We build welding cells for small sheet-metal shops, and the next one has to weld with a laser. I need a six-axis laser welding arm with its stand, its welding head and a cabinet for the laser. The first sets should be at customers this year, and after that we'll sell about 60 a year. Customers bolt the robot to their own concrete floor. They'll clean or swap a dirty window in the head themselves, so that mustn't upset the optics.

The arm carries 10 kg at its flange, head included. The centre of its wrist has to get 1.25 m out from the turning axis. The second table is 160 degrees round from the first, and I want it there in 1.5 s. It must come back to the same spot within ±0.1 mm. The arm should stay under 150 kg and the whole set under 450 kg. The laser is chosen: 1.5 kW, water-cooled, 440 x 700 x 150 mm, 36 kg. Its chiller is 440 x 640 x 350 mm and 38 kg. The fibre ends in a standard QBH plug, 27 mm across, and must never bend tighter than a 175 mm radius. The head also needs water at 3 bar, argon at 0.5 bar, filler wire and a camera on the seam. The cabinet gets one 230 V, 32 A supply and must roll through a 700 mm doorway. Robot controller and servo amplifiers are bought and stand apart. Expect spatter and fume. Opening the cell's gate must stop both the beam and the arm.

We're a machine shop with one robot fitter, so he has to be able to build it up in units on a bench. No single tool or pattern may cost more than €8,000. A set should cost us no more than €45,000 to build, laser included.

## Design

## What the two tables ask of six joints

A straight elbow can't move the torch outward, so 1.25 m must come with the elbow still bent. I set the shoulder 150 mm forward of the turning axis, the upper arm at 600 mm and the forearm at 640 mm along and 200 mm up (670 mm diagonal). Full reach is 150 + 600 + 670 = 1,420 mm. At 1,250 mm and shoulder height the elbow is still 60° off straight.

For 160° in 1.5 s with two 0.3 s ramps, J1 runs at 160 / 1.2 = 133°/s. I estimate 60 kg m² for the stretched, loaded arm, so it needs 60 x 2.33 / 0.3 = 465 N m. For the wrist I put all 10 kg on the beam's line, 165 mm off the J6 axis and 100 mm beyond J5.

| Joint | Needs | Drive and ratio | Rated / peak |
|---|---|---|---|
| J1 | 465 N m, ramp | 1.5 kW, 129.5 | 490 / 1,200 |
| J2 | about 455 N m, stretched | 1.5 kW, 141 | 570 / 1,030 |
| J3 | about 175 N m | 750 W, 121 | 245 / 610 |
| J4 | load 98 N x 0.193 m = 19 N m; about 24 with the forearm's own off-centre weight | 400 W, 51 | 58 / 100 |
| J5 | about 25 N m in the worst pose, from the load, 0.8 x J6's torque and the wrist's own weight | 150 W, 75 | 25 / 50 |
| J6 | 98 N x 0.165 m = 16 N m | 150 W, 56 | 17 / 30 |

The J2 and J3 figures rest on estimated masses: 49 kg beyond the shoulder, centred 0.65 m out, takes 312 N m, and the load at 1.46 m adds 143. The amplifiers cap the peaks at what reducers, keys and bearings allow. At 133°/s the J1 motor turns at 2,880 rpm, inside its rated 3,000.

## Where the lines run, and other main choices

| Choice | Taken | Rejected, and why |
|---|---|---|
| Fibre | over the elbow on a saddle | through the wrist: J5 is 100 mm from the flange, so a bent wrist can't give a 175 mm radius |
| Filler wire | thin liner through a hollow wrist | outside with the fibre: one more line to swing round the head |
| Holding the shoulder | servo alone | a balancer: 455 N m is already under the rated 570 |
| J5 and J6 motors | inside the forearm | behind the elbow: two more concentric shafts would fill the 42 mm bore that liner and wires need |
| Laser and chiller | stacked | side by side: 880 mm won't pass a 700 mm door |
| Large housings | sand cast | die cast: the dies would break the €8,000 limit |

## Shoulder, elbow and their stops

J1 to J3 use bought cycloidal reducers with their main bearings inside. J1's motor stands beside the axis and drives a hollow input, which leaves a 44 mm tube for cables. J2's and J3's motors lie on their axes.

The M10 screws between upper arm and J2 reducer pull about 27 kN each. Under a bare head that is 27,000 / 106 mm² = 255 MPa, too much for cast A356, so a 5 mm steel ring spreads it. J3 has a like ring.

J1 stops at 171.6°, where a steel dog meets a sleeved 20 mm pin. The pins of J1 and J3 hold peak torque, but a hit at full speed would deform them. J2 can do more harm, so two polyurethane buffers on a cast horn take it. I estimate 250 J in 19 mm with 34 kN, and 345 J with full load and rotor. That needs a test. Before release, J1 and J3 need energy-absorbing buffers as well, and all three joints' buffers, with the parts that carry them, must be sized for the loaded arm at full speed and proved by a hit. At J2's 45 mm instead of a 3 mm sleeve, 130 and 88 mm off the axes, they would cost J1 about 19° and J3 about 27° at each end, which still leaves the 160° between the tables.

## A forearm with little play

Play in J4 swings the focus sideways. Its last gear is therefore split, and four springs turn one half against the pinion: 4 x 118 N x 0.055 m = 26 N m. Gravity gives about 24 N m at most by estimate, and the 2 N m left over may not cover the bundle's pull, so it isn't shown that the mesh stays closed in slow moves. The springs must be sized again once that pull is known. The mesh can yield to run-out. The first stage keeps its play, which the last one divides by 11.

J5 and J6 use bought hypoid sets, nested on one axis, with shims for tooth contact and backlash. The two sets pass each other by an estimated 0.8 mm, which the supplier must confirm. The flange has a 50 mm passage, 46 mm at its inner end.

## A head that opens without losing its line

The fibre socket sits on a sliding sleeve. With lenses of 75 and 200 mm, 2 mm of slide moves the focus by 2 x (200 / 75)² = 14 mm. Two protective windows and the focus lens lie in drawers with thumb screws. Dowels hold the two blocks on one axis, so changing a window leaves that joint alone. A dichroic plate lets the beam through and reflects the seam to the camera. Water passes the fibre plug, the upper block and the lower block in turn through 6 x 4 mm hoses. Argon enters at the neck.

## Pieces at 60 sets a year

| Family | Material | Process | What it asks of the shape |
|---|---|---|---|
| Turret, upper arm, elbow, forearm and cover, wrist and tilting housings | A356 | sand cast, milled | cored rooms, stock on seats |
| Base | cast iron | sand cast, milled | 7 mm walls; it doesn't move, so weight costs no torque |
| Pedestal | S235 | laser cut, welded | flat plates |
| Spur gears | 16MnCr5 | turned, hobbed, hardened | ground bores, unground flanks |
| J4 and cross shafts, hub, tool flange | 42CrMo4 | turned, ground | lands for seals and bearings |
| Cable tube, J4 pipe, cartridges | C45 | turned | round profiles |
| Head blocks, barrels | 6061 | sawn and milled, or turned | bar sections |
| Nozzle | copper | turned | threaded, so it can be replaced |
| Hoods, saddle, bundle guide | PA12 | powder printed, no mould | 3 mm hood walls |
| Cabinet | DC01, S235 | laser cut, folded, welded | open corners |

Servos, reducers, hypoid and bevel sets, bearings, seals, optics and the jointed wire arm are bought.

## Wires that twist, and a gate that stops everything

Through J1 and J4 the wires lie loose and greased, so each twists by itself: under 580° per metre, against 640 for the thickest. The fibre, hoses and camera line slide through a guide on the upper arm. Clamps at both ends take the pull off the fibre plug and the coil.

The gate switch belongs to the cell, plugs into the cabinet and needs four contacts. Two open the safety relay's channels, which drops the laser's enable and two contactors in its mains. The other two open the controller's fence channels and cut the drives, except in slow teaching with the enabling switch held.

## Building and servicing it

The fitter anchors the pedestal, measures its top plate with a level and lays the shims for the base. He joins base, J1 reducer and turret on the bench, bolts them down, and adds the J1 and J2 drives, their harness and the upper arm. Elbow and wrist are bench units too. J4's gears go in meshed, with a pin holding the sprung halves until the cover is on. The other harnesses, grease, oil and covers follow, then head and cabinet. Sight glasses show the oil in J4 and the wrist.

## Check against the brief

The model doesn't have the changes needed before release yet: it still has J1's and J3's stops without buffers, J2's buffers and their supports as first sized, the J5 and J6 ratios in the table above and the play in their gears, J4's present springs, the long camera line, cabinet vents without filters, and the bundle route that bends too tightly.

- **10 kg:** missed in the worst pose, and the rest is to be tested. There, holding the load takes all of J5's rated 25 N m and 16 of J6's 17 N m, and the bundle's pull comes on top. Before release, both joints need a higher reduction, sized once that pull is measured on the reworked route; this costs wrist speed, but two motors of the next frame, 60 mm each, won't fit side by side in the forearm's 96 mm.
- **1.25 m reach:** met, 1.42 m.
- **160° in 1.5 s:** to be tested with the bundle fitted. The drive has the torque, on an estimated inertia. The rotor's own inertia draws on the peak.
- **±0.1 mm:** missed where gravity doesn't hold J5's teeth to one flank. Its 0.02 mm of backlash at a 40 mm radius swings the focus, about 430 mm off, by 0.02 x 430 / 40 = 0.22 mm, or ±0.11. J5 and J6 need that play taken up before release, and then the arm is to be tested. Unground gear flanks are my cost trade-off here; if the test fails, they must be ground.
- **Mass:** met by estimate, 130 kg for the arm and 380 kg for the set; weigh the first one.
- **175 mm fibre radius:** missed. Saddle and coil keep it, but the free bundle bends to about 100 mm as routed, and the ends of the joint ranges are worse. The route needs rework before release, and the controller must limit poses: guide, saddle, slack loop and the head's conduit clamp have to be laid out anew so that every allowed pose keeps 175 mm, which may cost joint range or longer hoses, camera line and conduit; the coil has fibre to spare. With the head on, J3 already ends at 155°, J5 at 140° and J6 at 270°.
- **QBH plug:** met; it passes 36 mm roof slots.
- **Water, argon, wire, camera:** all led to the head; the wire feeder stands apart. Flow and leaks to be tested. The camera's USB line is 5.46 m long, over the usual 5 m for USB 2.0, so it needs a repeater or another link.
- **Window change:** drawers provided; focus afterwards to be tested.
- **230 V, 32 A:** met, 18 + 8 + 0.4 = 26.4 A.
- **700 mm doorway:** met, 578 mm over the screw heads.
- **Concrete floor:** four M16 anchors provided, but their strength isn't shown. Their pull in an emergency stop and in a hit on J2's buffers, and the depth and concrete grade they need, must be worked out before release. The top plate isn't milled after welding, so four shim rings, 1 mm thick as drawn, level the base, and sealant closes the gap round its foot.
- **Gate:** wired for both stops; to be tested before delivery.
- **Spatter and fume:** gaskets, a liner tube and hoods shut the motor room; to be tested. The cabinet's vents are open slots and need filters that still let the chiller breathe.
- **One fitter:** met with a hoist, as base and turret together weigh over 50 kg by estimate.
- **First sets this year:** not scheduled. No piece we make waits for a die, but delivery of the bought gear sets is open.
- **€8,000 tooling and €45,000 a set:** not costed. Sand patterns, printed hoods, flat sheet and bought gear sets serve them, but every pattern and the whole parts list must be priced before release.

design.py (build123d, millimetres) builds the pieces and their assembly, and ends with product, the parts list, where each made piece names the folder of its shop programs. Its other words: bodies: what moves as one, the first standing still; joins: how the copies of a body hold; joints: a tree, each at 0 in the pose drawn; stops: copies that meet at the end of a range; couples: gears, screws, belts and cables; cables: drawn only; order: each copy with the way it comes from, and how far; show: about six seconds of the product at work; stands: false if it is held, hung or bolted down; mounted: what a wall, door or bench holds; yearly: how many are made in a year; spec: the ratings, loads, sizes and flows of such a product; drives: what moves each axis; tools: tool points with their payload; harnesses: wires and cables with their ends, holds and runs, cut to length; tolerances: datums, sizes and fits that matter, by piece. Part 1 of 7:

FILE: design.py
"""Six-axis laser welding arm: hollow-wrist robot, pedestal, welding head and laser cabinet."""

import cmath
import contextlib
import functools
import math
from collections import namedtuple

from build123d import *


# Each link has its own frame: x forward, y to the robot's left, z up, with the upper arm upright and the forearm level.
# A side such as "-Y" is the way a face looks. Places on it are (y, z), (x, z) or (x, y), and levels lie along its axis.
# Turned profiles are (diameter, level). Outlines are corners (a, b), or (a, b, radius).

Facing = namedtuple("Facing", "side box top bottom")
Pocket = namedtuple("Pocket", "side box radius top bottom")
Contour = namedtuple("Contour", "side box radius top bottom")
Bore = namedtuple("Bore", "side at d top bottom cored lead", defaults=(0, 0))  # with a lead-in it is a seat
Groove = namedtuple("Groove", "side at d top")
Holes = namedtuple("Holes", "side points d top bottom kind sink", defaults=("through", 0))  # or blind, jigged (blind, by a twist drill), flat, seat (flat and fine-bored), reamed, tapped, tapped through, threaded (a bore)
Sheet = namedtuple("Sheet", "flat thickness bends", defaults=((),))  # bends: (side, line, angle), outermost first
Gear = namedtuple("Gear", "module teeth shift thinning", defaults=(0, 0.06))  # shift and thinning in modules
Servo = namedtuple("Servo", "name watts frame length flange pilot pcd screw shaft reach key tap grams")
Reducer = namedtuple("Reducer", "name d pilot back flange nose pcd count screw out face out_pcd out_screw stack gears sun planet hole grams")
Bearing = namedtuple("Bearing", "name bought bore d width grams")
Spring = namedtuple("Spring", "wire d coils free fitted")

# ---------------------------------------------------------------- axes and pose
PEDESTAL_HEIGHT = 475
J2_AT = (150, 450)
UPPER_ARM = 600
ELBOW_RISE = 200
FOREARM = 640
WRIST = 100
POSE = {"J1": 0, "J2": -32, "J3": -64, "J4": 0, "J5": -58, "J6": -15}
# J3 is counted against the upper arm here. The controller counts it from the horizontal: -180 to 265, 445 degrees, as J2 moves.
# The ranges are the bare arm's. With saddle, head and bundle fitted, the controller ends J3 at 155, J5 at 140 and J6 at 270,
# and keeps the head off the arm, pedestal and cabinet; those limits are left out
RANGE = {"J1": (-170, 170), "J2": (-90, 160), "J3": (-85, 205), "J4": (-190, 190), "J5": (-190, 190), "J6": (-360, 360)}
PAYLOAD_KG = 10

# ---------------------------------------------------------------- shop sizes
CENTRE = (0, 0)
LEAD = 0.5  # lead-in chamfer of seats, spigots and shaft ends
PLAY = 0.04  # off a spigot's diameter
EASE = 0.06  # more play where a spigot or its seat is too large to hold 0.04
TIGHT = 0.01  # on a bearing's journal, k5
SNUG = 0.02  # off a bearing's seat, N7
LIGHT = 0.005  # the same for a bearing of 8 bore: k5 on its journal, K6 in its seat
PRESS, RING_PRESS = 0.02, 0.06  # on ground seats that carry torque: of 10 and 15, and of 58
DOWEL_ZONE = 0.02  # position of the reamed holes for a pair of dowels
NIP = 0.2  # a crossed roller bearing's split ring stands this far out of its seat, so that its retainer clamps it
PITCH = {3: 0.5, 4: 0.7, 5: 0.8, 6: 1, 8: 1.25, 10: 1.5, 12: 1.75, 16: 2, 20: 1, 22: 1.5, 25: 1.5, 25.4: 25.4 / 32, 36: 1.5}
RELIEF = {12: 3, 22: 3, 25: 3, 25.4: 1.5, 36: 3}
CLEAR = {3: 3.4, 4: 4.5, 5: 5.5, 6: 6.6, 8: 9, 10: 11, 12: 13, 16: 18}
COUNTERBORE = {3: 6.5, 4: 8, 5: 10, 6: 11, 8: 15}
COUNTERSINK = {3: 6.9, 4: 9.2, 5: 11.4}
DRILL_POINT, JIG_POINT = 140, 118
TAP_RUN_OUT = 2.5  # pitches drilled beyond a blind thread
CORD, GROOVE_WIDTH, GROOVE_DEPTH = 3, 4, 2.4  # metric O-rings, squeezed 20% in a groove that they fill to 74%
THIN_CORD, THIN_DEPTH = 2, 1.6
BEND_K = 0.38
GLAND, SMALL_GLAND, GLAND_PITCH = 25, 16, 1.5  # M25 and M16 x 1.5, EN 60423
STOP_PIN, STOP_DEPTH, BUFFER = (20, 45), 22, (19.5, 26, 20)  # J1 and J3 meet pressed pins in polyurethane sleeves 1 to 3 degrees past their ranges
ZERO_MARK = (3, 2)  # diameter and depth: a pair lines up across each joint at its zero
GREASE_PLUG, GREASE_THREAD = (6, 6), 9  # M6 as on a DIN 71412 nipple. Each reducer lies between its grease inlet and its outlet


def polar(radius, angle, at=CENTRE):
    return (at[0] + radius * math.cos(math.radians(angle)), at[1] + radius * math.sin(math.radians(angle)))


def bolt_circle(pcd, count, start=0, at=CENTRE):
    return [polar(pcd / 2, start + 360 * k / count, at) for k in range(count)]


def square(a, b=None, at=CENTRE):
    return rectangle(at[0] - a / 2, at[0] + a / 2, at[1] - (b or a) / 2, at[1] + (b or a) / 2)


def rectangle(a0, a1, b0, b1):
    return [(a0, b0), (a1, b0), (a1, b1), (a0, b1)]


def octagon(width, corner, at=CENTRE):
    h, k = width / 2, width / 2 - corner
    return [(at[0] + a, at[1] + b) for a, b in ((h, -k), (h, k), (k, h), (-k, h), (-h, k), (-h, -k), (-k, -h), (k, -h))]


def mirrored(upper):
    """An outline or a hole pattern from its upper half."""
    return [*upper, *[(a, -b, *radius) for a, b, *radius in reversed(upper)]]


def sleeve(bore, d, low, high):
    return [(bore, low), (d, low), (d, high), (bore, high)]


def centres(pinion, wheel):
    return pinion.module * (pinion.teeth + wheel.teeth) / 2


def tip(gear):
    return gear.module * (gear.teeth + 2 + 2 * gear.shift)


def case_bolts(reducer, at=CENTRE):
    return bolt_circle(reducer.pcd, reducer.count, 180 / reducer.count, at)


def carrier_bolts(reducer, at=CENTRE):
    """Two groups of four, between the cranks."""
    return [polar(reducer.out_pcd / 2, middle + step, at) for middle in (90, 270) for step in (-39, -13, 13, 39)]


def servo_bolts(servo, at=CENTRE):
    return bolt_circle(servo.pcd, 4, 45, at)


def zero_mark(side, at, level):
    inward = 1 if side[0] == "-" else -1
    return Holes(side, [at], ZERO_MARK[0], level - inward, level + inward * ZERO_MARK[1], "jigged")


def grease_way(side, at, mouth, end, d=4):
    """A tapped mouth, and the drilled way from it to a reducer's room."""
    inward = 1 if side[0] == "-" else -1
    thread_end = mouth + inward * GREASE_THREAD
    return [Holes(side, [at], GREASE_PLUG[0], mouth - inward, thread_end, "tapped"), Holes(side, [at], d, thread_end, end, "jigged")]


def allowance(thickness, angle=90):
    """Flat length of a bend whose inside radius is one thickness."""
    return math.radians(abs(angle)) * thickness * (1 + BEND_K)


def flanged(outside, height, thickness):
    """Bend line and blank edge of a square flange whose outer face lies at `outside`."""
    start = outside - 2 * thickness
    return start + allowance(thickness) / 2, start + allowance(thickness) + height - 2 * thickness


# ---------------------------------------------------------------- bought drives and bearings
BIG_SERVO = Servo("Shoulder servo", 1500, 130, 150, 14, 110, 145, 8, 16, 36, (5, 20), 6, 7000)
ELBOW_SERVO = Servo("Elbow servo", 750, 80, 141, 8, 70, 90, 5, 14, 30, (5, 16), 4, 2700)
ROLL_SERVO = Servo("Forearm servo", 400, 60, 130, 7, 50, 70, 5, 9, 27, (3, 12), 3, 1350)
WRIST_SERVO = Servo("Wrist servo", 150, 40, 120, 7, 30, 46, 4, 8, 22, (3, 12), 3, 540)
SOCKET_RISE = 3
SHAFT_SHOULDER = 6  # from a servo's flange
KEY_DEPTH = {3: 1.8, 4: 2.5, 5: 3}  # DIN 6885, in the shaft
J1_REDUCER = Reducer("J1 reducer", 222, 182, 6, 57, 57, 204, 12, 8, 172, 64, 140, 10, 6, -4, Gear(1.25, 52), Gear(1.25, 40), 56, 14600)
J2_REDUCER = Reducer("J2 reducer", 159, 133, 20, 22, 39, 146, 16, 6, 118, 45, 94, 10, -18, 31, Gear(1, 12, 0.3), Gear(1, 42, -0.3), 28, 6500)
J3_REDUCER = Reducer("J3 reducer", 133, 110, 20, 22, 36, 121, 16, 5, 96, 45, 76, 8, -18, 31, Gear(1, 12, 0.3), Gear(1, 36, -0.3), 26, 3900)
RING_PINS, PIN_D, THROW = 40, 4, 0.7
DISC, PLANET_WIDTH, HOLD_FLANGE = 11, 7, 14
J4_BEARING = Bearing("J4 bearing", "angular contact ball bearing 71816, 80 x 100 x 10", 80, 100, 10, 150)
IDLER_BEARING = Bearing("Idler bearing", "BEARING 608", 8, 22, 7, 12)
PINION_BEARING = Bearing("Pinion bearing", "angular contact ball bearing 7201 B, 12 x 32 x 10", 12, 32, 10, 36)
CROSS_BEARING = Bearing("Cross shaft bearing", "BEARING 6902", 15, 28, 7, 16)
J5_BEARING = Bearing("J5 bearing", "crossed roller bearing RA5008, 50 x 66 x 8", 50, 66, 8, 80)
J6_BEARING = Bearing("J6 bearing", "crossed roller bearing RB6013, 60 x 90 x 13", 60, 90, 13, 300)
TUBE_SEAL, J4_SEAL, J5_SEAL, J6_SEAL, BORE_SEAL = (50, 62, 7), (90, 110, 12), (55, 63, 5), (68, 80, 8), (50, 58, 4)  # lip seals: shaft, seat, width

# ---------------------------------------------------------------- pedestal
FLOOR_PLATE, TOP_PLATE, PLATE, WALL = 480, 370, 12, 10
ANCHORS, FOOT_BOLTS = square(410), square(280)
FOOT_SHIM = (17, 40, 1)  # under the base at each foot bolt, chosen to level it
COLUMN_HEIGHT = PEDESTAL_HEIGHT - 2 * PLATE - FOOT_SHIM[2]
COLUMN_WIDTH, COLUMN_DEPTH = 208, 176
WALL_FOOT, WALL_HEAD = 444, 336
GUSSET = [(0, 0), (132, 0), (132, 10), (12, 315), (0, 315)]
COLUMN_VENT = 80

# ---------------------------------------------------------------- base
FOOT, FOOT_HEIGHT, BASE_WALL = 326, 24, 7
BASE_ROWS = [(16, 280, 50), (44, 288, 49), (176, 306, 45), (186, 301, 46), (208, 254, 54), (222, 232, 64)]  # level, width, corner
BASE_CEILING, BASE_TOP, J1_CARRIER_SEAT = 200, 220, 216
STOP_LUG_TOP, J1_STOP_AT = 236, (130, 0)
STOP_LUG_ROWS = [(184, mirrored([(150, 36), (115, 64)])), (STOP_LUG_TOP + 2, mirrored([(147, 32), (115, 58)]))]
FOOT_NOTCH, RATING_PAD = rectangle(160, 170, -24, 24), [(146, 188), (149, 190), (137, 201), (135, 198)]
FORK_LEDGE, FORK_LEDGE_TOP, FORK_SCREWS = (170, FOOT - 6), 30, square(80, 300)  # ledges on both sides of the foot, tapped for fork-lift brackets
BASE_MARKS = [zero_mark("+X", (0, 230), 147.6)]
REAR_FACE, REAR_PAD, REAR_WINDOW = -156, rectangle(-92, 92, 34, 176), rectangle(-74, 74, 50, 160)
REAR_SCREWS = [(y, z) for y in (-83, 0, 83) for z in (42, 168)]
BASE_EARTH = [(83, 105)]  # takes the earth cable from the controller
BATTERY_FACE, BATTERY_AT, BATTERY_BOX = 154, (-4, 132), 60
BATTERY_SCREWS = square(76, 44, BATTERY_AT)
NAMEPLATE = rectangle(-72, 4, 40, 74)
TUBE_SCREWS, BRACKET_SCREWS = bolt_circle(70, 4, 45), [(66, -14), (66, 14)]
CEILING_HOLES = [Holes("-Z", TUBE_SCREWS + BRACKET_SCREWS, 5, BASE_CEILING, BASE_CEILING + 11, "tapped")]
J1_INLET_AT, J1_INLET_FACE, J1_INLET_STEP, J1_INLET_WELL = (0, 209), -122, -72, (-34, 0)  # the grease rises from the well along the cable tube
J1_INLET = [*grease_way("-X", J1_INLET_AT, J1_INLET_FACE, J1_INLET_STEP, 5), Holes("-X", [J1_INLET_AT], 4, J1_INLET_STEP - 2, J1_INLET_WELL[0] - 6, "jigged")]
BASE_CUTS = [
    Bore("-Z", CENTRE, 164, BASE_CEILING - 3, BASE_CEILING, 44),
    Facing("-Z", (-FOOT / 2, FOOT / 2, -FOOT / 2, FOOT / 2), -3, 0),
    Bore("-Z", CENTRE, 59.5, BASE_CEILING, BASE_CEILING + GROOVE_DEPTH, 44),
    Bore("+Z", CENTRE, 229, BASE_TOP + 3, BASE_TOP, 44),
    Bore("+Z", CENTRE, J1_REDUCER.out + EASE, BASE_TOP, J1_CARRIER_SEAT, 44, LEAD),
    Groove("+Z", CENTRE, 102, J1_CARRIER_SEAT),
    Bore("+Z", CENTRE, TUBE_SEAL[0] + 2, J1_CARRIER_SEAT, BASE_CEILING - 1, 44, LEAD),
    Bore("+Z", J1_INLET_WELL, 20, J1_CARRIER_SEAT, J1_INLET_AT[1] - 3),
    Pocket("+Z", (104, 158, -52, 52), 11, STOP_LUG_TOP + 2, STOP_LUG_TOP),
    Bore("+Z", J1_STOP_AT, STOP_PIN[0] - SNUG, STOP_LUG_TOP, STOP_LUG_TOP - STOP_DEPTH, 0, LEAD),
    Holes("+Z", carrier_bolts(J1_REDUCER), CLEAR[10], J1_CARRIER_SEAT, BASE_CEILING),
    Holes("-Z", FOOT_BOLTS, CLEAR[16], 0, FOOT_HEIGHT),
    Holes("-Z", FORK_SCREWS, 10, 0, FORK_LEDGE_TOP, "tapped through"),
    Facing("-X", (-92, 92, 34, 176), REAR_FACE - 2, REAR_FACE),
    Holes("-X", REAR_SCREWS + BASE_EARTH, 5, REAR_FACE, REAR_FACE + 11, "tapped"),
    Holes("-X", [J1_INLET_AT], 10, J1_INLET_FACE - 12, J1_INLET_FACE, "flat"),
    Facing("+Y", (-52, 44, 92, 172), BATTERY_FACE + 2, BATTERY_FACE),
    Holes("+Y", BATTERY_SCREWS, 5, BATTERY_FACE, BATTERY_FACE - 9, "tapped"),
]
CABLE_TUBE = [(44, -5), (84, -5), (84, 0), (52 - PLAY, 0), (52 - PLAY, 15), (50, 16), (50, 123), (44, 123)]
CABLE_TUBE_CUTS = [Holes("-Z", TUBE_SCREWS, CLEAR[5], -5, 0)]
PANEL = 3
REAR_SOCKETS, SOCKET_HOLE = {"elbow": (-54, 68), "wrist": (-18, 68), "signal": (18, 68), "shoulder": (54, 68)}, 25.2
SOCKET_CODES = {"shoulder": 80, "elbow": 120, "wrist": 200}  # angle of the second key: each motor cable fits its own socket only
AIR_INLET_AT, UNION_HOLE, TOOL_AIR = (-36, 92), 12.2, 4
BOARD, BOARD_RISE, STANDOFF_HOLE = 1.6, 12, 4.2
ENCODER_BOARD, ENCODER_BOARD_AT, ENCODER_BOARD_HOLES = (136, 54), (0, 128), square(126, 44)
CLAMP_PITCH, CLAMP_RISE, CLAMP_WIDTH = 28, 12, 14
HARNESS_D = {"arm": 11, "shoulder": 8.5, "wrist": 7, "loop": 21}
BRACKET_X, BRACKET_GAUGE, BASE_CLAMP_Z, BASE_CLAMP_Y = 44, 4, 58, 19

# ---------------------------------------------------------------- turret
TURRET_D, TURRET_FACE, TURRET_TOP = 236, 280, 322
J1_PINION, J1_WHEEL = Gear(1.5, 26), Gear(1.5, 106)
J1_MOTOR_ANGLE, J1_MOTOR_FACE = 190, 330
J1_MOTOR_AT = polar(centres(J1_PINION, J1_WHEEL), J1_MOTOR_ANGLE)
J1_CASE_SCREWS = [at for at in case_bolts(J1_REDUCER) if math.dist(at, J1_MOTOR_AT) > 32]  # none under the pinion
J1_WHEEL_SEAT, J1_WHEEL_SCREWS = 294, bolt_circle(94, 6)
J1_PINION_BLANK = sleeve(BIG_SERVO.shaft, tip(J1_PINION), 0, 30.5)
J1_WHEEL_BLANK = sleeve(78, tip(J1_WHEEL), 0, 14)
J1_WHEEL_CUTS = [Holes("+Z", J1_WHEEL_SCREWS, COUNTERBORE[5], 14, 8, "flat"), Holes("+Z", J1_WHEEL_SCREWS, CLEAR[5], 8, 0)]
J2_CASE_FACE, J2_MOTOR_FACE, SHOULDER_TOP = -30, 2, 540
SHOULDER_FRONT = [(204, 346, 40), (242, 400, 60), (242, 496, 60), (202, SHOULDER_TOP, 45), (72, SHOULDER_TOP, 30)]
SHOULDER_WALL = [(40, 284, 3), (108, 284, 20), *SHOULDER_FRONT, (40, 500, 20)]
SHOULDER_RIBS = [(52, 64), (92, 104)]
HOOD_OUTLINE = [(-26, 324, 28), (188, 324, 44), *SHOULDER_FRONT[1:], (-26, 486, 34)]
HOOD_ROWS = [(J2_MOTOR_FACE, 1, 0), (112, 1, 40), (161, 0.68, 16)]  # level, size, blend
HOOD_MIDDLE, HOOD_WALL, HOOD_EAR = (130, 436), 3, 6
HOOD_SCREWS = [(128, 336), (186, 352), (104, 527)]
HOOD_ROOTS = [rectangle(121, 135, 325, 343), [(180, 328), (194, 336), (194, 359), (180, 359)], rectangle(97, 111, 520, 539)]
J1_HOOD_PLAN = [(-172, -91, 50), (-28, -91, 44), (4, -56, 30), (100, -56, 34), (100, 58, 34), (-172, 58, 50)]
J1_HOOD_ROWS = [(TURRET_TOP + 1, 0, 0), (450, 0, 24), (485, 22, 8)]  # level, inset, blend
J1_HOOD_SCREWS = [(-68, -99), (-66, 66)]
LUG_ANGLE, LUG_HALF, LUG_INSIDE = -42.5, 13, 85  # J2's stop lug: its flanks point at the axis
LUG_ROWS = [(-68, 115), (-28, 115), (-3, 98)]  # level, outer radius
EYEBOLT_AT, EYEBOLT_SEAT = (168, -9), 544
ARM_CLAMP_AT, SHOULDER_CLAMP_AT, TURRET_CLAMP_FACE = (14, -76), (4, 70), 326
DOG_AT, DOG, DOG_FOOT = (-J1_STOP_AT[0], 0), (24, 84), 241
DOG_STEPS = [(12, 260), (40, 270)]  # width and top of the stem, and of the haunch above it
DOG_SCREWS = bolt_circle(64, 2, 90, DOG_AT)
DOG_CUTS = [*[Pocket("-Z", (DOG_AT[0] - DOG[0], DOG_AT[0] + DOG[0], *sorted((way * width / 2, way * 54))), 11, start, top)
              for (width, top), start in zip(DOG_STEPS, (DOG_FOOT, DOG_STEPS[0][1])) for way in (-1, 1)],
            Holes("-Z", DOG_SCREWS, CLEAR[10], DOG_STEPS[1][1], TURRET_FACE)]
TURRET_MARKS = [zero_mark("+X", (0, 288), TURRET_D / 2 - 0.4), zero_mark("+X", (-24, J2_AT[1]), SHOULDER_FRONT[1][0])]
GATE_FACE = -166  # the pad through which the turret is poured
J1_GEAR_ROOM_TOP, J1_OUTLET_FACE, J1_OUTLET_AT = 311.1, 320, (52, -56)  # grease outlet
J2_OUTLET = grease_way("+Z", (J2_AT[0] - 8, J2_MOTOR_FACE - 6), SHOULDER_TOP, J2_AT[1] + BIG_SERVO.pilot / 2 - 4)  # it passes between the two O-ring grooves
TURRET_CUTS = [
    Facing("-Z", (-168, TURRET_D / 2, -TURRET_D / 2, TURRET_D / 2), TURRET_FACE - 3, TURRET_FACE),
    Bore("-Z", CENTRE, J1_REDUCER.pilot + EASE, TURRET_FACE, TURRET_FACE + 7, 162, LEAD),
    Bore("-Z", CENTRE, 168, TURRET_FACE + 7, J1_GEAR_ROOM_TOP, 44),
    Groove("-Z", CENTRE, 191, TURRET_FACE),
    Holes("-Z", J1_CASE_SCREWS, 8, TURRET_FACE, TURRET_FACE + 19, "tapped"),
    Holes("-Z", DOG_SCREWS, 10, TURRET_FACE, TURRET_FACE + 23, "tapped"),
    Pocket("+Z", (J1_MOTOR_AT[0] - 76, J1_MOTOR_AT[0] + 76, J1_MOTOR_AT[1] - 76, J1_MOTOR_AT[1] + 76), 11, J1_MOTOR_FACE + 2, J1_MOTOR_FACE),
    Bore("+Z", J1_MOTOR_AT, BIG_SERVO.pilot + EASE, J1_MOTOR_FACE, J1_MOTOR_FACE - 5, 0, LEAD),
    Bore("+Z", J1_MOTOR_AT, 46, J1_MOTOR_FACE - 5, 285),
    Bore("+Z", CENTRE, 63.5, J1_MOTOR_FACE, TURRET_TOP - 1, 44),
    Bore("+Z", CENTRE, TUBE_SEAL[1], TURRET_TOP - 1, TURRET_TOP - 8, 44, LEAD),
    Bore("+Z", CENTRE, 54, TURRET_TOP - 8, 310, 44),
    *[Bore("+Z", at, 46, TURRET_CLAMP_FACE + 2, TURRET_CLAMP_FACE) for at in (ARM_CLAMP_AT, SHOULDER_CLAMP_AT)],
    *[Bore("+Z", at, 24, TURRET_TOP + 3, TURRET_TOP + 1) for at in J1_HOOD_SCREWS],
    Bore("+Z", J1_OUTLET_AT, 18, TURRET_TOP, J1_OUTLET_FACE),
    Holes("+Z", [J1_OUTLET_AT], 8, J1_OUTLET_FACE, J1_GEAR_ROOM_TOP, "tapped through"),
    Groove("+Z", J1_MOTOR_AT, 120, J1_MOTOR_FACE),
    Holes("+Z", servo_bolts(BIG_SERVO, J1_MOTOR_AT), 8, J1_MOTOR_FACE, J1_MOTOR_FACE - 13, "tapped"),
    Holes("+Z", [p for at in (ARM_CLAMP_AT, SHOULDER_CLAMP_AT) for p in bolt_circle(CLAMP_PITCH, 2, 0, at)], 4, TURRET_CLAMP_FACE, TURRET_CLAMP_FACE - 9, "tapped"),
    Holes("+Z", J1_HOOD_SCREWS, 4, TURRET_TOP + 1, TURRET_TOP - 9, "tapped"),
    Bore("-Y", J2_AT, J2_REDUCER.d + 3, J2_CASE_FACE - 2, J2_CASE_FACE, 104),
    Bore("-Y", J2_AT, J2_REDUCER.pilot + EASE, J2_CASE_FACE, J2_CASE_FACE + J2_REDUCER.back, 104, LEAD),
    Bore("-Y", J2_AT, BIG_SERVO.pilot + EASE, J2_CASE_FACE + J2_REDUCER.back, J2_MOTOR_FACE + 3, 104, LEAD),
    Groove("-Y", J2_AT, 125, J2_CASE_FACE + J2_REDUCER.back),
    Holes("-Y", case_bolts(J2_REDUCER, J2_AT), 6, J2_CASE_FACE, J2_CASE_FACE + 12, "tapped"),
    Holes("-Y", HOOD_SCREWS, COUNTERBORE[4], J2_CASE_FACE - 2, J2_CASE_FACE + 3, "flat"),
    Holes("-Y", HOOD_SCREWS, CLEAR[4], J2_CASE_FACE + 3, J2_MOTOR_FACE),
    Bore("+Y", J2_AT, 170, J2_MOTOR_FACE + 2, J2_MOTOR_FACE, 104),
    Groove("+Y", J2_AT, 120, J2_MOTOR_FACE),
    Holes("+Y", servo_bolts(BIG_SERVO, J2_AT), 8, J2_MOTOR_FACE, J2_MOTOR_FACE - 13, "tapped"),
    Bore("+Z", EYEBOLT_AT, 36, EYEBOLT_SEAT + 2, EYEBOLT_SEAT),
    Holes("+Z", [EYEBOLT_AT], 10, EYEBOLT_SEAT, EYEBOLT_SEAT - 19.5, "tapped"),
    Facing("-X", (-22, 22, 280, 322), GATE_FACE - 2, GATE_FACE),
]

# ---------------------------------------------------------------- upper arm
J3_AT = (0, UPPER_ARM)
ARM_ROWS = [(0, -82, 82, -112, -74), (85, -88, 60, -138, -77), (160, -93, 31, -151, -92), (240, -99, 12, -156, -100), (330, -102, 5, -158, -102),
            (420, -98, 9, -158, -102), (500, -86, 30, -158, -102), (UPPER_ARM, -67, 67, -157, -102)]  # level, rear, front, outer, inner
ARM_WALL = 9
LOWER_HUB = [(0, -69), (166, -69), (170, -73), (170, -96), (160, -110), (136, -120), (0, -120)]
UPPER_HUB = [(0, -98), (136, -98), (140, -102), (140, -142), (132, -156), (120, -163), (0, -163)]
J3_CASE_FACE, J3_MOTOR_FACE = -60, -26
J2_CARRIER_SEAT, J3_CARRIER_SEAT = J2_CASE_FACE - J2_REDUCER.face, J3_CASE_FACE - J3_REDUCER.face
LOWER_FLOOR, LOWER_RIM, LOWER_POCKET = -92, -118, 114
UPPER_FLOOR, UPPER_RIM, UPPER_POCKET = -122, -161, 94
ARM_WINDOW_AT, ARM_WINDOW = (-42, 456), (36, 62)
ARM_BOSSES, ARM_CLIP_HOLES = [(-84, 206), (-87, 246)], [(-78, 400), (-78, 424)]
GUIDE_AT, GUIDE_FACE, GUIDE_ANGLE, GUIDE_PITCH, GUIDE_REACH = (-48, 380), -160, -30, 36, 130
GUIDE_SCREWS = bolt_circle(GUIDE_PITCH, 2, GUIDE_ANGLE, GUIDE_AT)
ARM_GLANDS = [((-14, 100), -146), ((-30, 506), -160)]  # place and face: the harness lies still between them, and crosses J3 in a free loop outside
LOWER_CAP_PCD, UPPER_CAP_PCD = 124, 106
LOWER_FACE, UPPER_FACE = -71, -100
J3_STOP = polar(88, 257.5, J3_AT)
# Two buffers on a cast horn meet the turret's lug 2 degrees past J2's range. Either takes the stretched arm at full speed,
# 250 J, in 19 mm with 34 kN, which puts about 75 MPa on horn and lug
J2_BUFFER, J2_BUFFER_STUD, J2_BUFFER_AT, J2_BUFFER_SEAT = (32, 45), (8, 10), (98, -52), 36  # the seat lies this far behind the radius to which the buffer is square
HORN_ANGLE, HORN_SPLAY, HORN_REACH, HORN_TOP = LUG_ANGLE + 180 + sum(RANGE["J2"]) / 2, 34, 120, -35
HORN_ROOT, HORN_ROOT_LEVELS = mirrored([(128, 17), (78, 58)]), (-98, -73)  # radius, angle
HORN_CUTS = {HORN_ANGLE + way * HORN_SPLAY: Holes(side, [J2_BUFFER_AT], J2_BUFFER_STUD[0], -way * J2_BUFFER_SEAT, -way * (J2_BUFFER_SEAT + 12.5), "tapped")
             for side, way in (("-Z", -1), ("+Z", 1))}
ARM_MARKS = [zero_mark("+X", (-82, 0), LOWER_HUB[2][0] / 2), zero_mark("-X", (-112, UPPER_ARM), -UPPER_HUB[2][0] / 2)]
J2_BOLT_RING, J3_BOLT_RING = sleeve(72, LOWER_POCKET - 1, 0, 5), sleeve(60, UPPER_POCKET - 1, 0, 5)  # spread the carrier screws' load on the casting
J2_BOLT_RING_CUTS, J3_BOLT_RING_CUTS = ([Holes("+Z", carrier_bolts(kind), CLEAR[kind.out_screw], 5, 0)] for kind in (J2_REDUCER, J3_REDUCER))
HUB_WEBS = [(CENTRE, LOWER_FLOOR + 4.5, J2_CARRIER_SEAT - 4.5), (J3_AT, UPPER_FLOOR + 4.5, J3_CARRIER_SEAT - 4.5)]
GREASE_INLETS = [Holes("-Y", [at], 8, outer, inner, "tapped through") for at, outer, inner in HUB_WEBS]
UPPER_ARM_CUTS = [
    Pocket("+Y", (-24, 24, -98, -58), 6.5, LOWER_FACE + 16, LOWER_FACE),  # takes off the gate
    Bore("+Y", CENTRE, LOWER_HUB[2][0] + 2, LOWER_FACE + 2, LOWER_FACE),
    Facing("+Y", (-71, 71, UPPER_ARM - 106, UPPER_ARM + 71), UPPER_FACE + 2, UPPER_FACE),
    Bore("+Y", CENTRE, J2_REDUCER.out + EASE, LOWER_FACE, J2_CARRIER_SEAT, 0, LEAD),
    Bore("+Y", J3_AT, J3_REDUCER.out, UPPER_FACE, J3_CARRIER_SEAT, 0, LEAD),
    Bore("+Y", J3_STOP, STOP_PIN[0] - SNUG, UPPER_FACE, UPPER_FACE - STOP_DEPTH, 0, LEAD),
    Holes("+Y", carrier_bolts(J2_REDUCER), CLEAR[10], J2_CARRIER_SEAT, LOWER_FLOOR - 2),
    Holes("+Y", carrier_bolts(J3_REDUCER, J3_AT), CLEAR[8], J3_CARRIER_SEAT, UPPER_FLOOR - 2),
    Holes("+Y", ARM_BOSSES, 6, -92, -102, "tapped"),
    Holes("+Y", ARM_CLIP_HOLES, 5, -101, -112, "tapped through"),
    Bore("-Y", CENTRE, 143, -138, LOWER_RIM, LOWER_POCKET - 6),
    Bore("-Y", CENTRE, LOWER_POCKET, LOWER_RIM, LOWER_FLOOR, 0, LEAD),
    Facing("-Y", (-64, 64, UPPER_ARM - 64, UPPER_ARM + 64), -163, UPPER_RIM),
    Bore("-Y", J3_AT, UPPER_POCKET, UPPER_RIM, UPPER_FLOOR, 0, LEAD),
    *[Bore("-Y", at, 44, face - 3, face) for at, face in ARM_GLANDS],
    *[Holes("-Y", [at], GLAND, face, face + 20, "tapped through") for at, face in ARM_GLANDS],
    Holes("-Y", GUIDE_SCREWS, 6, GUIDE_FACE, GUIDE_FACE + 12, "tapped through"),
    Holes("-Y", bolt_circle(LOWER_CAP_PCD, 4, 45), 4, LOWER_RIM, LOWER_RIM + 9, "tapped"),
    Holes("-Y", bolt_circle(UPPER_CAP_PCD, 3, 90, J3_AT), 4, UPPER_RIM, UPPER_RIM + 9, "tapped"),
]
LOWER_CAP = [(0, -2), (LOWER_POCKET - 0.2, -2), (LOWER_POCKET - 0.2, 0), (134, 0), (134, 3), (112, 3), (100, 6), (0, 6)]
LOWER_CAP_CUTS = [Holes("+Z", bolt_circle(LOWER_CAP_PCD, 4, 45), CLEAR[4], 3, 0)]
UPPER_CAP = [(0, -2), (UPPER_POCKET - 0.2, -2), (UPPER_POCKET - 0.2, 0), (118, 0), (118, 3), (94, 3), (70, 8), (0, 8)]
UPPER_CAP_CUTS = [Holes("+Z", bolt_circle(UPPER_CAP_PCD, 3, 90), CLEAR[4], 3, 0)]

# ---------------------------------------------------------------- elbow
J4_AT = (0, ELBOW_RISE)
J4_PINION, IDLER_WHEEL, IDLER_PINION, J4_WHEEL = Gear(0.8, 22), Gear(0.8, 102), Gear(1, 13, 0.4), Gear(1, 143, -0.4)
IDLER_ANGLE, J4_MOTOR_ANGLE = -65, 200
IDLER_AT = polar(centres(IDLER_PINION, J4_WHEEL), IDLER_ANGLE, J4_AT)
J4_MOTOR_AT = polar(centres(J4_PINION, IDLER_WHEEL), J4_MOTOR_ANGLE, IDLER_AT)
CASE_REAR, CASE_FRONT, CASE_TOP, GEAR_COVER = 112, 215, 300, 14
CASE_OUTLINE = [(-38, 298), (-84, 238, 40), (-84, 160, 40), (-62, 80), (-20, 50), (126, 54), (158, 84), (158, 192), (124, 212, 30), (70, 262, 40), (32, 298)]
CASE_NOSE = [(-32, 280), (-78, 232, 40), (-78, 164, 40), (-56, 94), (-16, 66), (112, 66), (140, 90), (140, 182), (112, 200, 30), (66, 250, 40), (30, 280)]
CASE_ROWS = [(CASE_REAR - 2, 0, 0), (186, 0, 36), (CASE_FRONT, 0.8, 9)]  # level, share of the way from outline to nose, blend
CAP_SEAM = [(74, 86), (200, 86), (200, 240), (136, 240)]
CAP_POSTS, CAP_POST_FACE = [(126, 176), (180, 176), (153, 97)], 124
TOOL_BOARD, TOOL_BOARD_AT, TOOL_BOARD_HOLES, TOOL_BOARD_FACE = (64, 50), (153, 136), square(55, 41), 110
TOOL_WIRE_WAY = (132, 112)
ELBOW_DRUM = 144
NECK = [(-20, 66), (30, -62), (96, -10, 40), (167, -10, 6), (167, 110), (116, 110, 2), (116, 74, 2)]
NECK_INSIDE, NECK_GLAND_AT, NECK_GLAND_FACE = -31, (126, 18), -57
TOOL_PANEL_FACE, TOOL_PANEL_SCREWS = 165, [(-45, 4), (-45, 34)]
TOOL_SOCKET_AT, AIR_PORT_AT = (-12, 14), (26, 14)
J3_HOOD_OUTLINE = [(-53, -27), (-31, -49), (31, -49), (53, -27), (53, 52), (31, 78), (-31, 78), (-53, 52)]
J3_HOOD_ROWS = [(J3_MOTOR_FACE, 0, 0), (120, 4, 7)]  # level, inset, blend
J3_HOOD_SCREWS = [(-60, 0), (0, -57), (60, 0)]
J4_REAR_BEARING, J4_WHEEL_FACE, J4_SHAFT_END = 160, 134, 242
# The J4 gear is a scissor gear: the take-up half floats on the other's hub, and four springs of 118 N turn it against the pinion
# with 26 N m, more than J4's allowed load. They give to run-out, as each half keeps its own 0.12 of backlash
J4_HALF, J4_HUB, J4_FLOAT = 11, 74, 0.3
J4_SPRING, J4_SPRING_RADIUS = Spring(1.6, 9, 7, 25, 20), 55
J4_TAKE_UP = math.degrees((J4_WHEEL.thinning + IDLER_PINION.thinning) / J4_WHEEL.teeth)
SETTING_ANGLE = 135  # a fitter's pin holds the wound halves in line, and is drawn through a plugged hole once the cover is on
SETTING_HOLE, SETTING_PORT = ([polar(J4_SPRING_RADIUS, SETTING_ANGLE, at)] for at in (CENTRE, J4_AT))
J4_BOLTS = bolt_circle(63, 8)
RING_SCREWS = bolt_circle(132, 6)
COVER_SCREWS = [(0, 286), (-61, 254), (-70, 158), (-54, 104), (24, 75), (70, 95), (83, 160), (80, 224), (54, 263)]
COVER_DOWELS = [(36, z) for z in (278, 77)]  # the upper one lies in a slot of the cover
COVER_SLOT = tuple(middle + way * size / 2 for middle, size in zip(COVER_DOWELS[0], (5, 7)) for way in (-1, 1))
COVER_OUTLINE = [(-36, 296), (-82, 238, 40), (-82, 160, 40), (-60, 88), (-40, 79), (20, 67), (58, 70), (78, 90), (93, 160, 40), (90, 230, 40), (66, 262, 40), (30, 295)]
SIGHT_GLASS_AT, OIL_DRAIN, OIL_FILLER, FILLER_FACE = (40, 240), [(56, 106)], [(186, 42)], 278
FILLER_BOSS = [(0, 256), (40, 256), (28, 290), (0, 290)]
ELBOW_PAD, ELBOW_PAD_AT, ELBOW_PAD_FACE = (34, 20), (111, 72), CASE_FRONT + 2  # two tapped holes for the user's brackets
HOLDER_AT = (142, -3)
HOLDER_SCREWS = square(48, 58, HOLDER_AT)
WRIST_CLAMP_AT = (64, 122)
CABLE_HOOD, CABLE_HOOD_END, CABLE_HOOD_PCD = (74, 98), 8, 88  # shuts the J4 bore behind, and gives the wrist's wires their length to twist in
WRIST_GLAND_AT = (-23.5, 0)  # in line with the forearm's clamp at the middle of J4's range
J3_STOP_ARC = (78, 98, -97, -6, 41)  # inner and outer radius, top, and the angles of its two ends
ELBOW_MARKS = [zero_mark("-X", (-50, 0), -ELBOW_DRUM / 2)]
J3_OUTLET, J3_OUTLET_SWING = grease_way("-X", (J3_MOTOR_FACE - 7, 0), -ELBOW_DRUM / 2, 4 - ELBOW_SERVO.pilot / 2), -20
IDLER_END_PLAY = 0.2  # behind its rear bearing
ELBOW_CUTS = [
    Bore("-Y", CENTRE, ELBOW_DRUM + 4, J3_CASE_FACE - 2, J3_CASE_FACE, 64),
    Bore("-Y", CENTRE, J3_REDUCER.pilot + EASE, J3_CASE_FACE, J3_CASE_FACE + J3_REDUCER.back, 64, LEAD),
    Bore("-Y", CENTRE, ELBOW_SERVO.pilot, J3_CASE_FACE + J3_REDUCER.back, J3_MOTOR_FACE + 3, 64, LEAD),
    Groove("-Y", CENTRE, 102, J3_CASE_FACE + J3_REDUCER.back),
    Holes("-Y", case_bolts(J3_REDUCER), 5, J3_CASE_FACE, J3_CASE_FACE + 12, "tapped"),
    Bore("-Y", NECK_GLAND_AT, 40, J3_CASE_FACE, NECK_GLAND_FACE),
    Holes("-Y", [NECK_GLAND_AT], GLAND, NECK_GLAND_FACE, NECK_INSIDE + 1, "tapped through"),
    Bore("+Y", CENTRE, ELBOW_DRUM + 4, J3_MOTOR_FACE + 2, J3_MOTOR_FACE, 64),
    Bore("+Y", CENTRE, ELBOW_SERVO.pilot + 2.7 * THIN_CORD, J3_MOTOR_FACE, J3_MOTOR_FACE - THIN_DEPTH, 64),  # O-ring round the motor's pilot
    Holes("+Y", servo_bolts(ELBOW_SERVO), 5, J3_MOTOR_FACE, J3_MOTOR_FACE - 9.5, "tapped"),
    Holes("+Y", J3_HOOD_SCREWS, 4, J3_MOTOR_FACE, J3_MOTOR_FACE - 10, "tapped"),
    Holes("+Y", CAP_POSTS, 4, CAP_POST_FACE, CAP_POST_FACE - 10, "tapped"),
    Holes("+Y", [(TOOL_BOARD_AT[0] + a, TOOL_BOARD_AT[1] + b) for a, b in TOOL_BOARD_HOLES], 3, TOOL_BOARD_FACE, TOOL_BOARD_FACE - 8, "tapped"),
    Pocket("-X", (-98, 172, 88, 314), 11, CASE_REAR - 2, CASE_REAR),
    Pocket("-X", (-16, 172, 38, 114), 11, CASE_REAR - 2, CASE_REAR),
    Bore("-X", J4_AT, 148, CASE_REAR, J4_REAR_BEARING - 2, 88),
    Bore("-X", J4_AT, J4_BEARING.d - SNUG, J4_REAR_BEARING - 2, J4_REAR_BEARING + J4_BEARING.width, 88, LEAD),
    Bore("-X", IDLER_AT, 87, CASE_REAR, 127),
    Bore("-X", J4_MOTOR_AT, 26, CASE_REAR, 131),
    Bore("-X", IDLER_AT, 28, 127, 158),
    Bore("-X", IDLER_AT, IDLER_BEARING.d - LIGHT, 158, 165, 0, LEAD),
    Holes("-X", [IDLER_AT], 17, 165, 167, "flat"),
    Holes("-X", COVER_SCREWS, 5, CASE_REAR, CASE_REAR + 13, "tapped"),
    Holes("-X", COVER_DOWELS, 5, CASE_REAR, CASE_REAR + 8, "reamed"),
    Bore("+X", J4_AT, 156, CASE_FRONT + 2, CASE_FRONT, 88),
    Bore("+X", J4_AT, J4_BEARING.d - SNUG, CASE_FRONT, CASE_FRONT - J4_BEARING.width, 88, LEAD),
    Bore("+X", J4_AT, 94, CASE_FRONT - J4_BEARING.width, J4_REAR_BEARING + 9, 88),
    Holes("+X", bolt_circle(132, 6, 0, J4_AT), 5, CASE_FRONT, CASE_FRONT - 12, "tapped"),
    Holes("+X", bolt_circle(14, 2, 0, ELBOW_PAD_AT), 5, ELBOW_PAD_FACE, ELBOW_PAD_FACE - 10, "tapped"),
    Holes("+X", OIL_DRAIN, 20, CASE_FRONT, CASE_FRONT - 2, "flat"),
    Holes("+X", OIL_DRAIN, 8, CASE_FRONT - 2, CASE_FRONT - 15, "tapped"),
    Pocket("+X", (-74, -16, -22, 44), 11, TOOL_PANEL_FACE + 2, TOOL_PANEL_FACE),
    Holes("+X", TOOL_PANEL_SCREWS, 5, TOOL_PANEL_FACE, TOOL_PANEL_FACE - 11, "tapped"),
    Facing("+Z", (CASE_REAR - 2, 176, -40, 34), CASE_TOP + 2, CASE_TOP),
    Holes("+Z", HOLDER_SCREWS, 6, CASE_TOP, CASE_TOP - 12, "tapped"),
    Bore("+Z", OIL_FILLER[0], 18, CASE_TOP, FILLER_FACE),
    Holes("+Z", OIL_FILLER, 8, FILLER_FACE, FILLER_FACE - 13, "tapped"),
]
OIL_WAYS = [Holes("+X", OIL_DRAIN, 6, CASE_FRONT - 15, 126), Holes("+Z", OIL_FILLER, 6, FILLER_FACE - 13, 210)]
GEAR_COVER_CUTS = [  # level 0 is its outer face
    Facing("+Z", (-82, 93, 66, 296), GEAR_COVER + 1, GEAR_COVER),
    Bore("+Z", IDLER_AT, IDLER_BEARING.d - LIGHT, GEAR_COVER, GEAR_COVER - IDLER_BEARING.width - IDLER_END_PLAY, 0, LEAD),
    Holes("+Z", [IDLER_AT], 17, 7, 5, "flat"),
    Bore("+Z", J4_MOTOR_AT, 26, GEAR_COVER, -1),
    Bore("+Z", J4_AT, 54, GEAR_COVER, -1),
    Holes("+Z", COVER_DOWELS[1:], 5, GEAR_COVER, 5.5, "reamed"),
    Pocket("+Z", COVER_SLOT, 2.5, GEAR_COVER, 5.5),
    Bore("-Z", J4_MOTOR_AT, ROLL_SERVO.pilot, 0, 5, 26, LEAD),
    Bore("-Z", J4_AT, TUBE_SEAL[1], 0, TUBE_SEAL[2], 54, LEAD),
    Holes("-Z", COVER_SCREWS, CLEAR[5], 0, GEAR_COVER),
    Holes("-Z", servo_bolts(ROLL_SERVO, J4_MOTOR_AT), 5, 0, 10.2, "tapped"),
    Holes("-Z", bolt_circle(CLAMP_PITCH, 2, 0, WRIST_CLAMP_AT) + bolt_circle(CABLE_HOOD_PCD, 3, 0, J4_AT), 4, 0, 9, "tapped"),
    Holes("-Z", SETTING_PORT, 8, 0, GEAR_COVER, "tapped through"),
    Holes("-Z", [SIGHT_GLASS_AT], 22, 0, GEAR_COVER, "tapped through"),
]
J4_RING = [(100, 0), (150, 0), (150, 14), (142, 22), (J4_SEAL[1], 22), (J4_SEAL[1], 9), (100, 9)]
J4_RING_CUTS = [Holes("+Z", RING_SCREWS, COUNTERBORE[5], 22, 11, "flat"), Holes("+Z", RING_SCREWS, CLEAR[5], 11, 0), zero_mark("+Z", (0, -62), 22)]
J4_SPIGOT, J4_PRELOAD = J4_SEAL[0] - PLAY - EASE, 0.02  # the fitter laps the shaft's end this much short of the measured bearings
J4_SHAFT = [(48, J4_PRELOAD), (80 + TIGHT, J4_PRELOAD), (80 + TIGHT, 55), (86, 55), (86, 57), (90, 60), (90, 78), (J4_SPIGOT, 78.5), (J4_SPIGOT, 82), (48, 82)]
J4_SHAFT_CUTS = [Holes("+Z", J4_BOLTS, CLEAR[6], 82, 0)]


def spring_pockets(side, face, way):
    """Half of each spring's room, open for its free length. A cross slot squares the end on which it bears."""
    seat, cuts = J4_SPRING.fitted / 2 - round(J4_SPRING_RADIUS * math.radians(J4_TAKE_UP), 2), []
    for quarter in range(4):
        for width, length in ((J4_SPRING.d + 1, J4_SPRING.free + 2.5), (J4_SPRING.d + 7, 7)):
            a, b = (complex(J4_SPRING_RADIUS + across, way * along) * 1j ** quarter for across, along in ((-width / 2, seat), (width / 2, seat - length)))
            cuts.append(Pocket(side, (*sorted((a.real, b.real)), *sorted((a.imag, b.imag))), 3.2, face, face + way * (J4_SPRING.d / 2 + 0.2)))
    return cuts


J4_WHEEL_BLANK = [(48, -J4_HALF), (J4_HUB - PLAY, -J4_HALF), (J4_HUB - PLAY, 0), (tip(J4_WHEEL), 0), (tip(J4_WHEEL), J4_HALF), (86, J4_HALF), (86, J4_HALF + 4), (48, J4_HALF + 4)]
J4_WHEEL_CUTS = [Holes("-Z", J4_BOLTS, CLEAR[6], -J4_HALF, J4_HALF + 4), Holes("-Z", SETTING_HOLE, 5, 0, J4_HALF + 1, "reamed"), *spring_pockets("-Z", 0, 1)]
J4_TAKE_UP_BLANK = sleeve(J4_HUB, tip(J4_WHEEL), 0, J4_HALF - J4_FLOAT)
J4_TAKE_UP_CUTS = [Holes("+Z", SETTING_HOLE, 5, J4_HALF - J4_FLOAT, -1, "reamed"), *spring_pockets("+Z", J4_HALF - J4_FLOAT, -1)]
J4_PIPE = [(45, -34), (48 - PLAY, -34), (48 - PLAY, 0), (86, 0), (86, 4), (50, 4), (50, 39), (48, 42), (45, 42), (42, 36), (42, -28)]
J4_PIPE_CUTS = [Holes("-Z", J4_BOLTS, CLEAR[6], 0, 4)]

J4_PINION_BLANK = sleeve(ROLL_SERVO.shaft, tip(J4_PINION), 0, 21.5)
IDLER_WHEEL_BLANK = [(10, 0), (tip(IDLER_WHEEL), 0), (tip(IDLER_WHEEL), 10), (22, 10), (22, 14), (10, 14)]
IDLER_START, IDLER_TEETH = CASE_REAR - IDLER_BEARING.width, (28, 52)
IDLER_SHAFT = [(0, 0), (8 + LIGHT, 0), (8 + LIGHT, 7), (10 + PRESS, 7), (10 + PRESS, 22), (11.2, 22), (11.2, IDLER_TEETH[0]), (tip(IDLER_PINION), IDLER_TEETH[0]),
               (tip(IDLER_PINION), IDLER_TEETH[1]), (11, IDLER_TEETH[1]), (11, 53), (8 + LIGHT, 53), (8 + LIGHT, 60), (0, 60)]

# ---------------------------------------------------------------- forearm
FOREARM_START, FOREARM_END, FOREARM_HALF, FOREARM_WALL, INNER_FACE = 239, 510, 54, 6, -33
FOREARM_ROWS = [(FOREARM_START - 2, -55, 31), (252, -56, 31), (290, -110, 25), (310, -114, 24), (FOREARM_END + 2, -114, 24)]  # level, right side, its bevel
SCOOP = [(408, 80), (412, 4, 40), (448, INNER_FACE, 30), (560, INNER_FACE), (560, 80)]
MOUTH, MOUTH_FLOOR, PASSAGE = mirrored([(48, 48, 47), (INNER_FACE + 1, 48, 22)]), 372, 50
SEAM_TILT, SEAM = 9, -4  # the side cover's face, in a frame turned by the tilt
SEAM_START, SIDE_COVER_WALL = 258, 4
SIDE_GASKET, END_GASKET = 1, 3  # rubber, squeezed by a fifth, and closed-cell foam, squeezed by a third
COVER_SEAM, COVER_END = SEAM - 0.8, FOREARM_END - 2
SIDE_SCREWS = mirrored([(305, 44), (385, 46), (490, 47)])
INNER_HOLES, INNER_LOW_HOLE = [(476, 24), (477, 0), (490, 8)], (496, -36)
BRIDGE_X, BRIDGE_FACE = 326, -30  # carries the harness clamp
WRIST_BOLTS, WRIST_DOWELS = mirrored([(-40, 18), (-50, 47)]), mirrored([(-68, 47)])
FOREARM_PLUG, PLUG_FACE = (259, -10), 57
FOREARM_ROOM = J4_SHAFT_END + 26  # the rear wall takes the shaft's bolts in blind holes
FOREARM_TUBE_D = 22  # leads the filler wire's liner through the J4 bore and the motor room, and shuts them off from the weld
FOREARM_TUBE = [(FOREARM_TUBE_D - 4, 14), (FOREARM_TUBE_D, 14), (FOREARM_TUBE_D, 296), (PASSAGE - 1, 352), (PASSAGE - 1, MOUTH_FLOOR), (PASSAGE + 8, MOUTH_FLOOR),
                (PASSAGE + 8, MOUTH_FLOOR + 2), (PASSAGE - 2, MOUTH_FLOOR + 2), (PASSAGE - 5, MOUTH_FLOOR - 2), (PASSAGE - 5, 352), (FOREARM_TUBE_D - 4, 296)]
FOREARM_CUTS = [
    Facing("-X", (-56, 56, -56, 56), FOREARM_START - 2, FOREARM_START),
    Bore("-X", CENTRE, J4_SEAL[0], FOREARM_START, J4_SHAFT_END, 44, LEAD),
    Holes("-X", J4_BOLTS, 6, J4_SHAFT_END, J4_SHAFT_END + 20, "tapped"),
    Facing("+X", (-90, -30, -56, 56), FOREARM_END + 2, FOREARM_END),
    Holes("+X", WRIST_BOLTS, 5, FOREARM_END, FOREARM_END - 14, "tapped"),
    Holes("+X", WRIST_DOWELS, 5, FOREARM_END, FOREARM_END - 11, "reamed"),
    Holes("+Y", INNER_HOLES, 6, INNER_FACE, INNER_FACE - 6, "tapped"),
    Holes("+Y", [INNER_LOW_HOLE], 4, INNER_FACE, INNER_FACE - 6, "tapped"),
    Holes("+Y", [FOREARM_PLUG], 8, PLUG_FACE, PLUG_FACE - 4, "jigged"),
    zero_mark("-Z", (FOREARM_START + 7, 0), -FOREARM_HALF),
    Holes("-Y", bolt_circle(CLAMP_PITCH, 2, 90, (BRIDGE_X, 0)), 4, BRIDGE_FACE, BRIDGE_FACE + 8, "tapped through"),
]
FOREARM_SEAM_CUTS = [Pocket("-Y", (SEAM_START, 540, -68, 68), 11, SEAM - 2, SEAM), Holes("-Y", SIDE_SCREWS, 4, SEAM, SEAM + 10, "tapped")]
SIDE_COVER_CUTS = [
    Facing("+Y", (SEAM_START, 520, -56, 56), COVER_SEAM + 2, COVER_SEAM),
    Holes("+Y", SIDE_SCREWS, CLEAR[4], COVER_SEAM, SEAM - 18),
    Holes("-Y", SIDE_SCREWS, COUNTERBORE[4], SEAM - 56, SEAM - 17, "flat"),
]
COVER_END_CUTS = [Facing("+X", (-116, -80, -56, 56), COVER_END + 1.5, COVER_END)]

# ---------------------------------------------------------------- wrist
WRIST_PINION, WRIST_WHEEL = Gear(0.8, 24), Gear(0.8, 36)
BEVEL_PINION, BEVEL_WHEEL, BEVEL_FACE = Gear(2, 32, 0, 0.005), Gear(2, 40, 0, 0.005), 8  # lapped as a pair, their hubs ground to suit the housing
HYPOID_RATIO = {"J5": 50, "J6": 30}
MOTOR_PLATE = 10
WRIST_START, J5_AT = FOREARM_END + MOTOR_PLATE, (FOREARM, 0)
WRIST_MOTORS = mirrored([(-68, 21)])
HYPOIDS = [(y - centres(WRIST_PINION, WRIST_WHEEL), z) for y, z in WRIST_MOTORS]
WRIST_ROWS = [(WRIST_START - 2, INNER_FACE, 6, 6), (534, INNER_FACE, 6, 6), (552, -57, 11, 18), (FOREARM, -57, 11, 18)]  # level, inner face, its bevel
WRIST_DRUM = [(0, -55), (70, -55), (109, -68), (109, -106), (0, -106)]
WRIST_MOTOR_SCREWS = [p for at in WRIST_MOTORS for p in bolt_circle(WRIST_SERVO.pcd, 2, 135, at)]
PLATE_SCREWS = [(-106, 0), *mirrored([(-84, 47)])]
CARTRIDGE_START, CARTRIDGE_LENGTH, CARTRIDGE_D = 543, 39, 34.5
MESH_SHIM, CARTRIDGE_RING = (28, 34, 0.5), (31, 36, 7)  # the ring, M36 x 1.5, clamps the cartridge on a shim that sets the tooth contact
RING_SHIM = 0.3  # under each ring gear, chosen in steps of 0.02 to set its backlash to 0.02
GEAR_ROOM_END, CARTRIDGE_SEAT = CARTRIDGE_START - CARTRIDGE_RING[2], CARTRIDGE_START + CARTRIDGE_LENGTH + MESH_SHIM[2]
J5_BEARING_SEAT, J5_FLOOR, WRIST_RIM = -64, -72, -104
RETAINER_PCD, WRIST_COVER_PCD = 76, 99
WRIST_CUTS = [
    Facing("-X", (-114, INNER_FACE, -54, 54), WRIST_START - 2, WRIST_START),
    *[Bore("-X", at, 38, WRIST_START, GEAR_ROOM_END) for at in HYPOIDS],
    *[Bore("-X", at, 24, WRIST_START, GEAR_ROOM_END) for at in WRIST_MOTORS],
    *[Bore("-X", at, CARTRIDGE_D, GEAR_ROOM_END, CARTRIDGE_SEAT, 0, LEAD) for at in HYPOIDS],
    Holes("-X", HYPOIDS, CARTRIDGE_RING[1], GEAR_ROOM_END, CARTRIDGE_START + 1, "threaded"),
    Holes("-X", HYPOIDS, 20, CARTRIDGE_SEAT, 608, "blind"),
    Holes("-X", WRIST_BOLTS, CLEAR[5], WRIST_START, WRIST_START + 9),
    Holes("-X", PLATE_SCREWS, 4, WRIST_START, WRIST_START + 10, "tapped"),
    Holes("-X", WRIST_DOWELS, 5, WRIST_START, WRIST_START + 8, "reamed"),
    Holes("+X", WRIST_BOLTS, COUNTERBORE[5], 552, WRIST_START + 8, "flat"),
    Bore("-Y", J5_AT, 110, -115, WRIST_RIM, 56),
    Bore("-Y", J5_AT, 90, WRIST_RIM, J5_FLOOR + NIP, 56, LEAD),
    Bore("-Y", J5_AT, J5_BEARING.d - SNUG, J5_FLOOR + NIP, J5_BEARING_SEAT, 56, LEAD),
    Bore("-Y", J5_AT, J5_SEAL[1], J5_BEARING_SEAT, -54, 56, 0.3),
    Holes("-Y", bolt_circle(RETAINER_PCD, 6, 0, J5_AT), 3, J5_FLOOR + NIP, J5_FLOOR + 6.5, "tapped"),
    Holes("-Y", bolt_circle(WRIST_COVER_PCD, 6, 0, J5_AT), 4, WRIST_RIM, WRIST_RIM + 9, "tapped"),
    Bore("+Y", J5_AT, 80, -55, -56.8, 56),
    zero_mark("-Z", (FOREARM, -76), -WRIST_DRUM[2][0] / 2),
]
MOTOR_PLATE_CUTS = [  # level 0 is the motors' face
    *[Bore("+Z", at, WRIST_SERVO.pilot, MOTOR_PLATE, -1, 0, LEAD) for at in WRIST_MOTORS],
    Holes("+Z", PLATE_SCREWS, CLEAR[4], MOTOR_PLATE, 0),
    Holes("+Z", WRIST_BOLTS, CLEAR[5], MOTOR_PLATE, 0),
    Holes("+Z", WRIST_DOWELS, 5, MOTOR_PLATE, -1, "reamed"),
    Holes("-Z", PLATE_SCREWS, COUNTERBORE[4], 0, 5, "flat"),
    Holes("-Z", WRIST_MOTOR_SCREWS, 4, 0, 6.2, "tapped"),
]
WRIST_COVER = [(0, -2), (90 - 0.1, -2), (90 - 0.1, 0), (109, 0), (109, 4), (90, 4), (78, 10), (0, 10)]
WRIST_PORTS, WRIST_GLASS = [(0, 30), (-10, -30)], (14, -8)  # oil filler and drain
WRIST_COVER_CUTS = [Holes("+Z", bolt_circle(WRIST_COVER_PCD, 6), CLEAR[4], 4, 0), Holes("+Z", WRIST_PORTS, 6, 10, -2, "tapped through"),
                    Holes("+Z", [WRIST_GLASS], 22, 10, -2, "tapped through")]
WRIST_PINION_BLANK = sleeve(WRIST_SERVO.shaft, tip(WRIST_PINION), 0, 16.5)
WRIST_WHEEL_BLANK = [(10, 0), (tip(WRIST_WHEEL), 0), (tip(WRIST_WHEEL), 9), (16, 9), (16, 14), (10, 14)]
PINION_SEAT, CROSS_SEAT = PINION_BEARING.d - LIGHT, CROSS_BEARING.d - SNUG
CARTRIDGE_LAND = (PINION_BEARING.width, CARTRIDGE_LENGTH - PINION_BEARING.width)
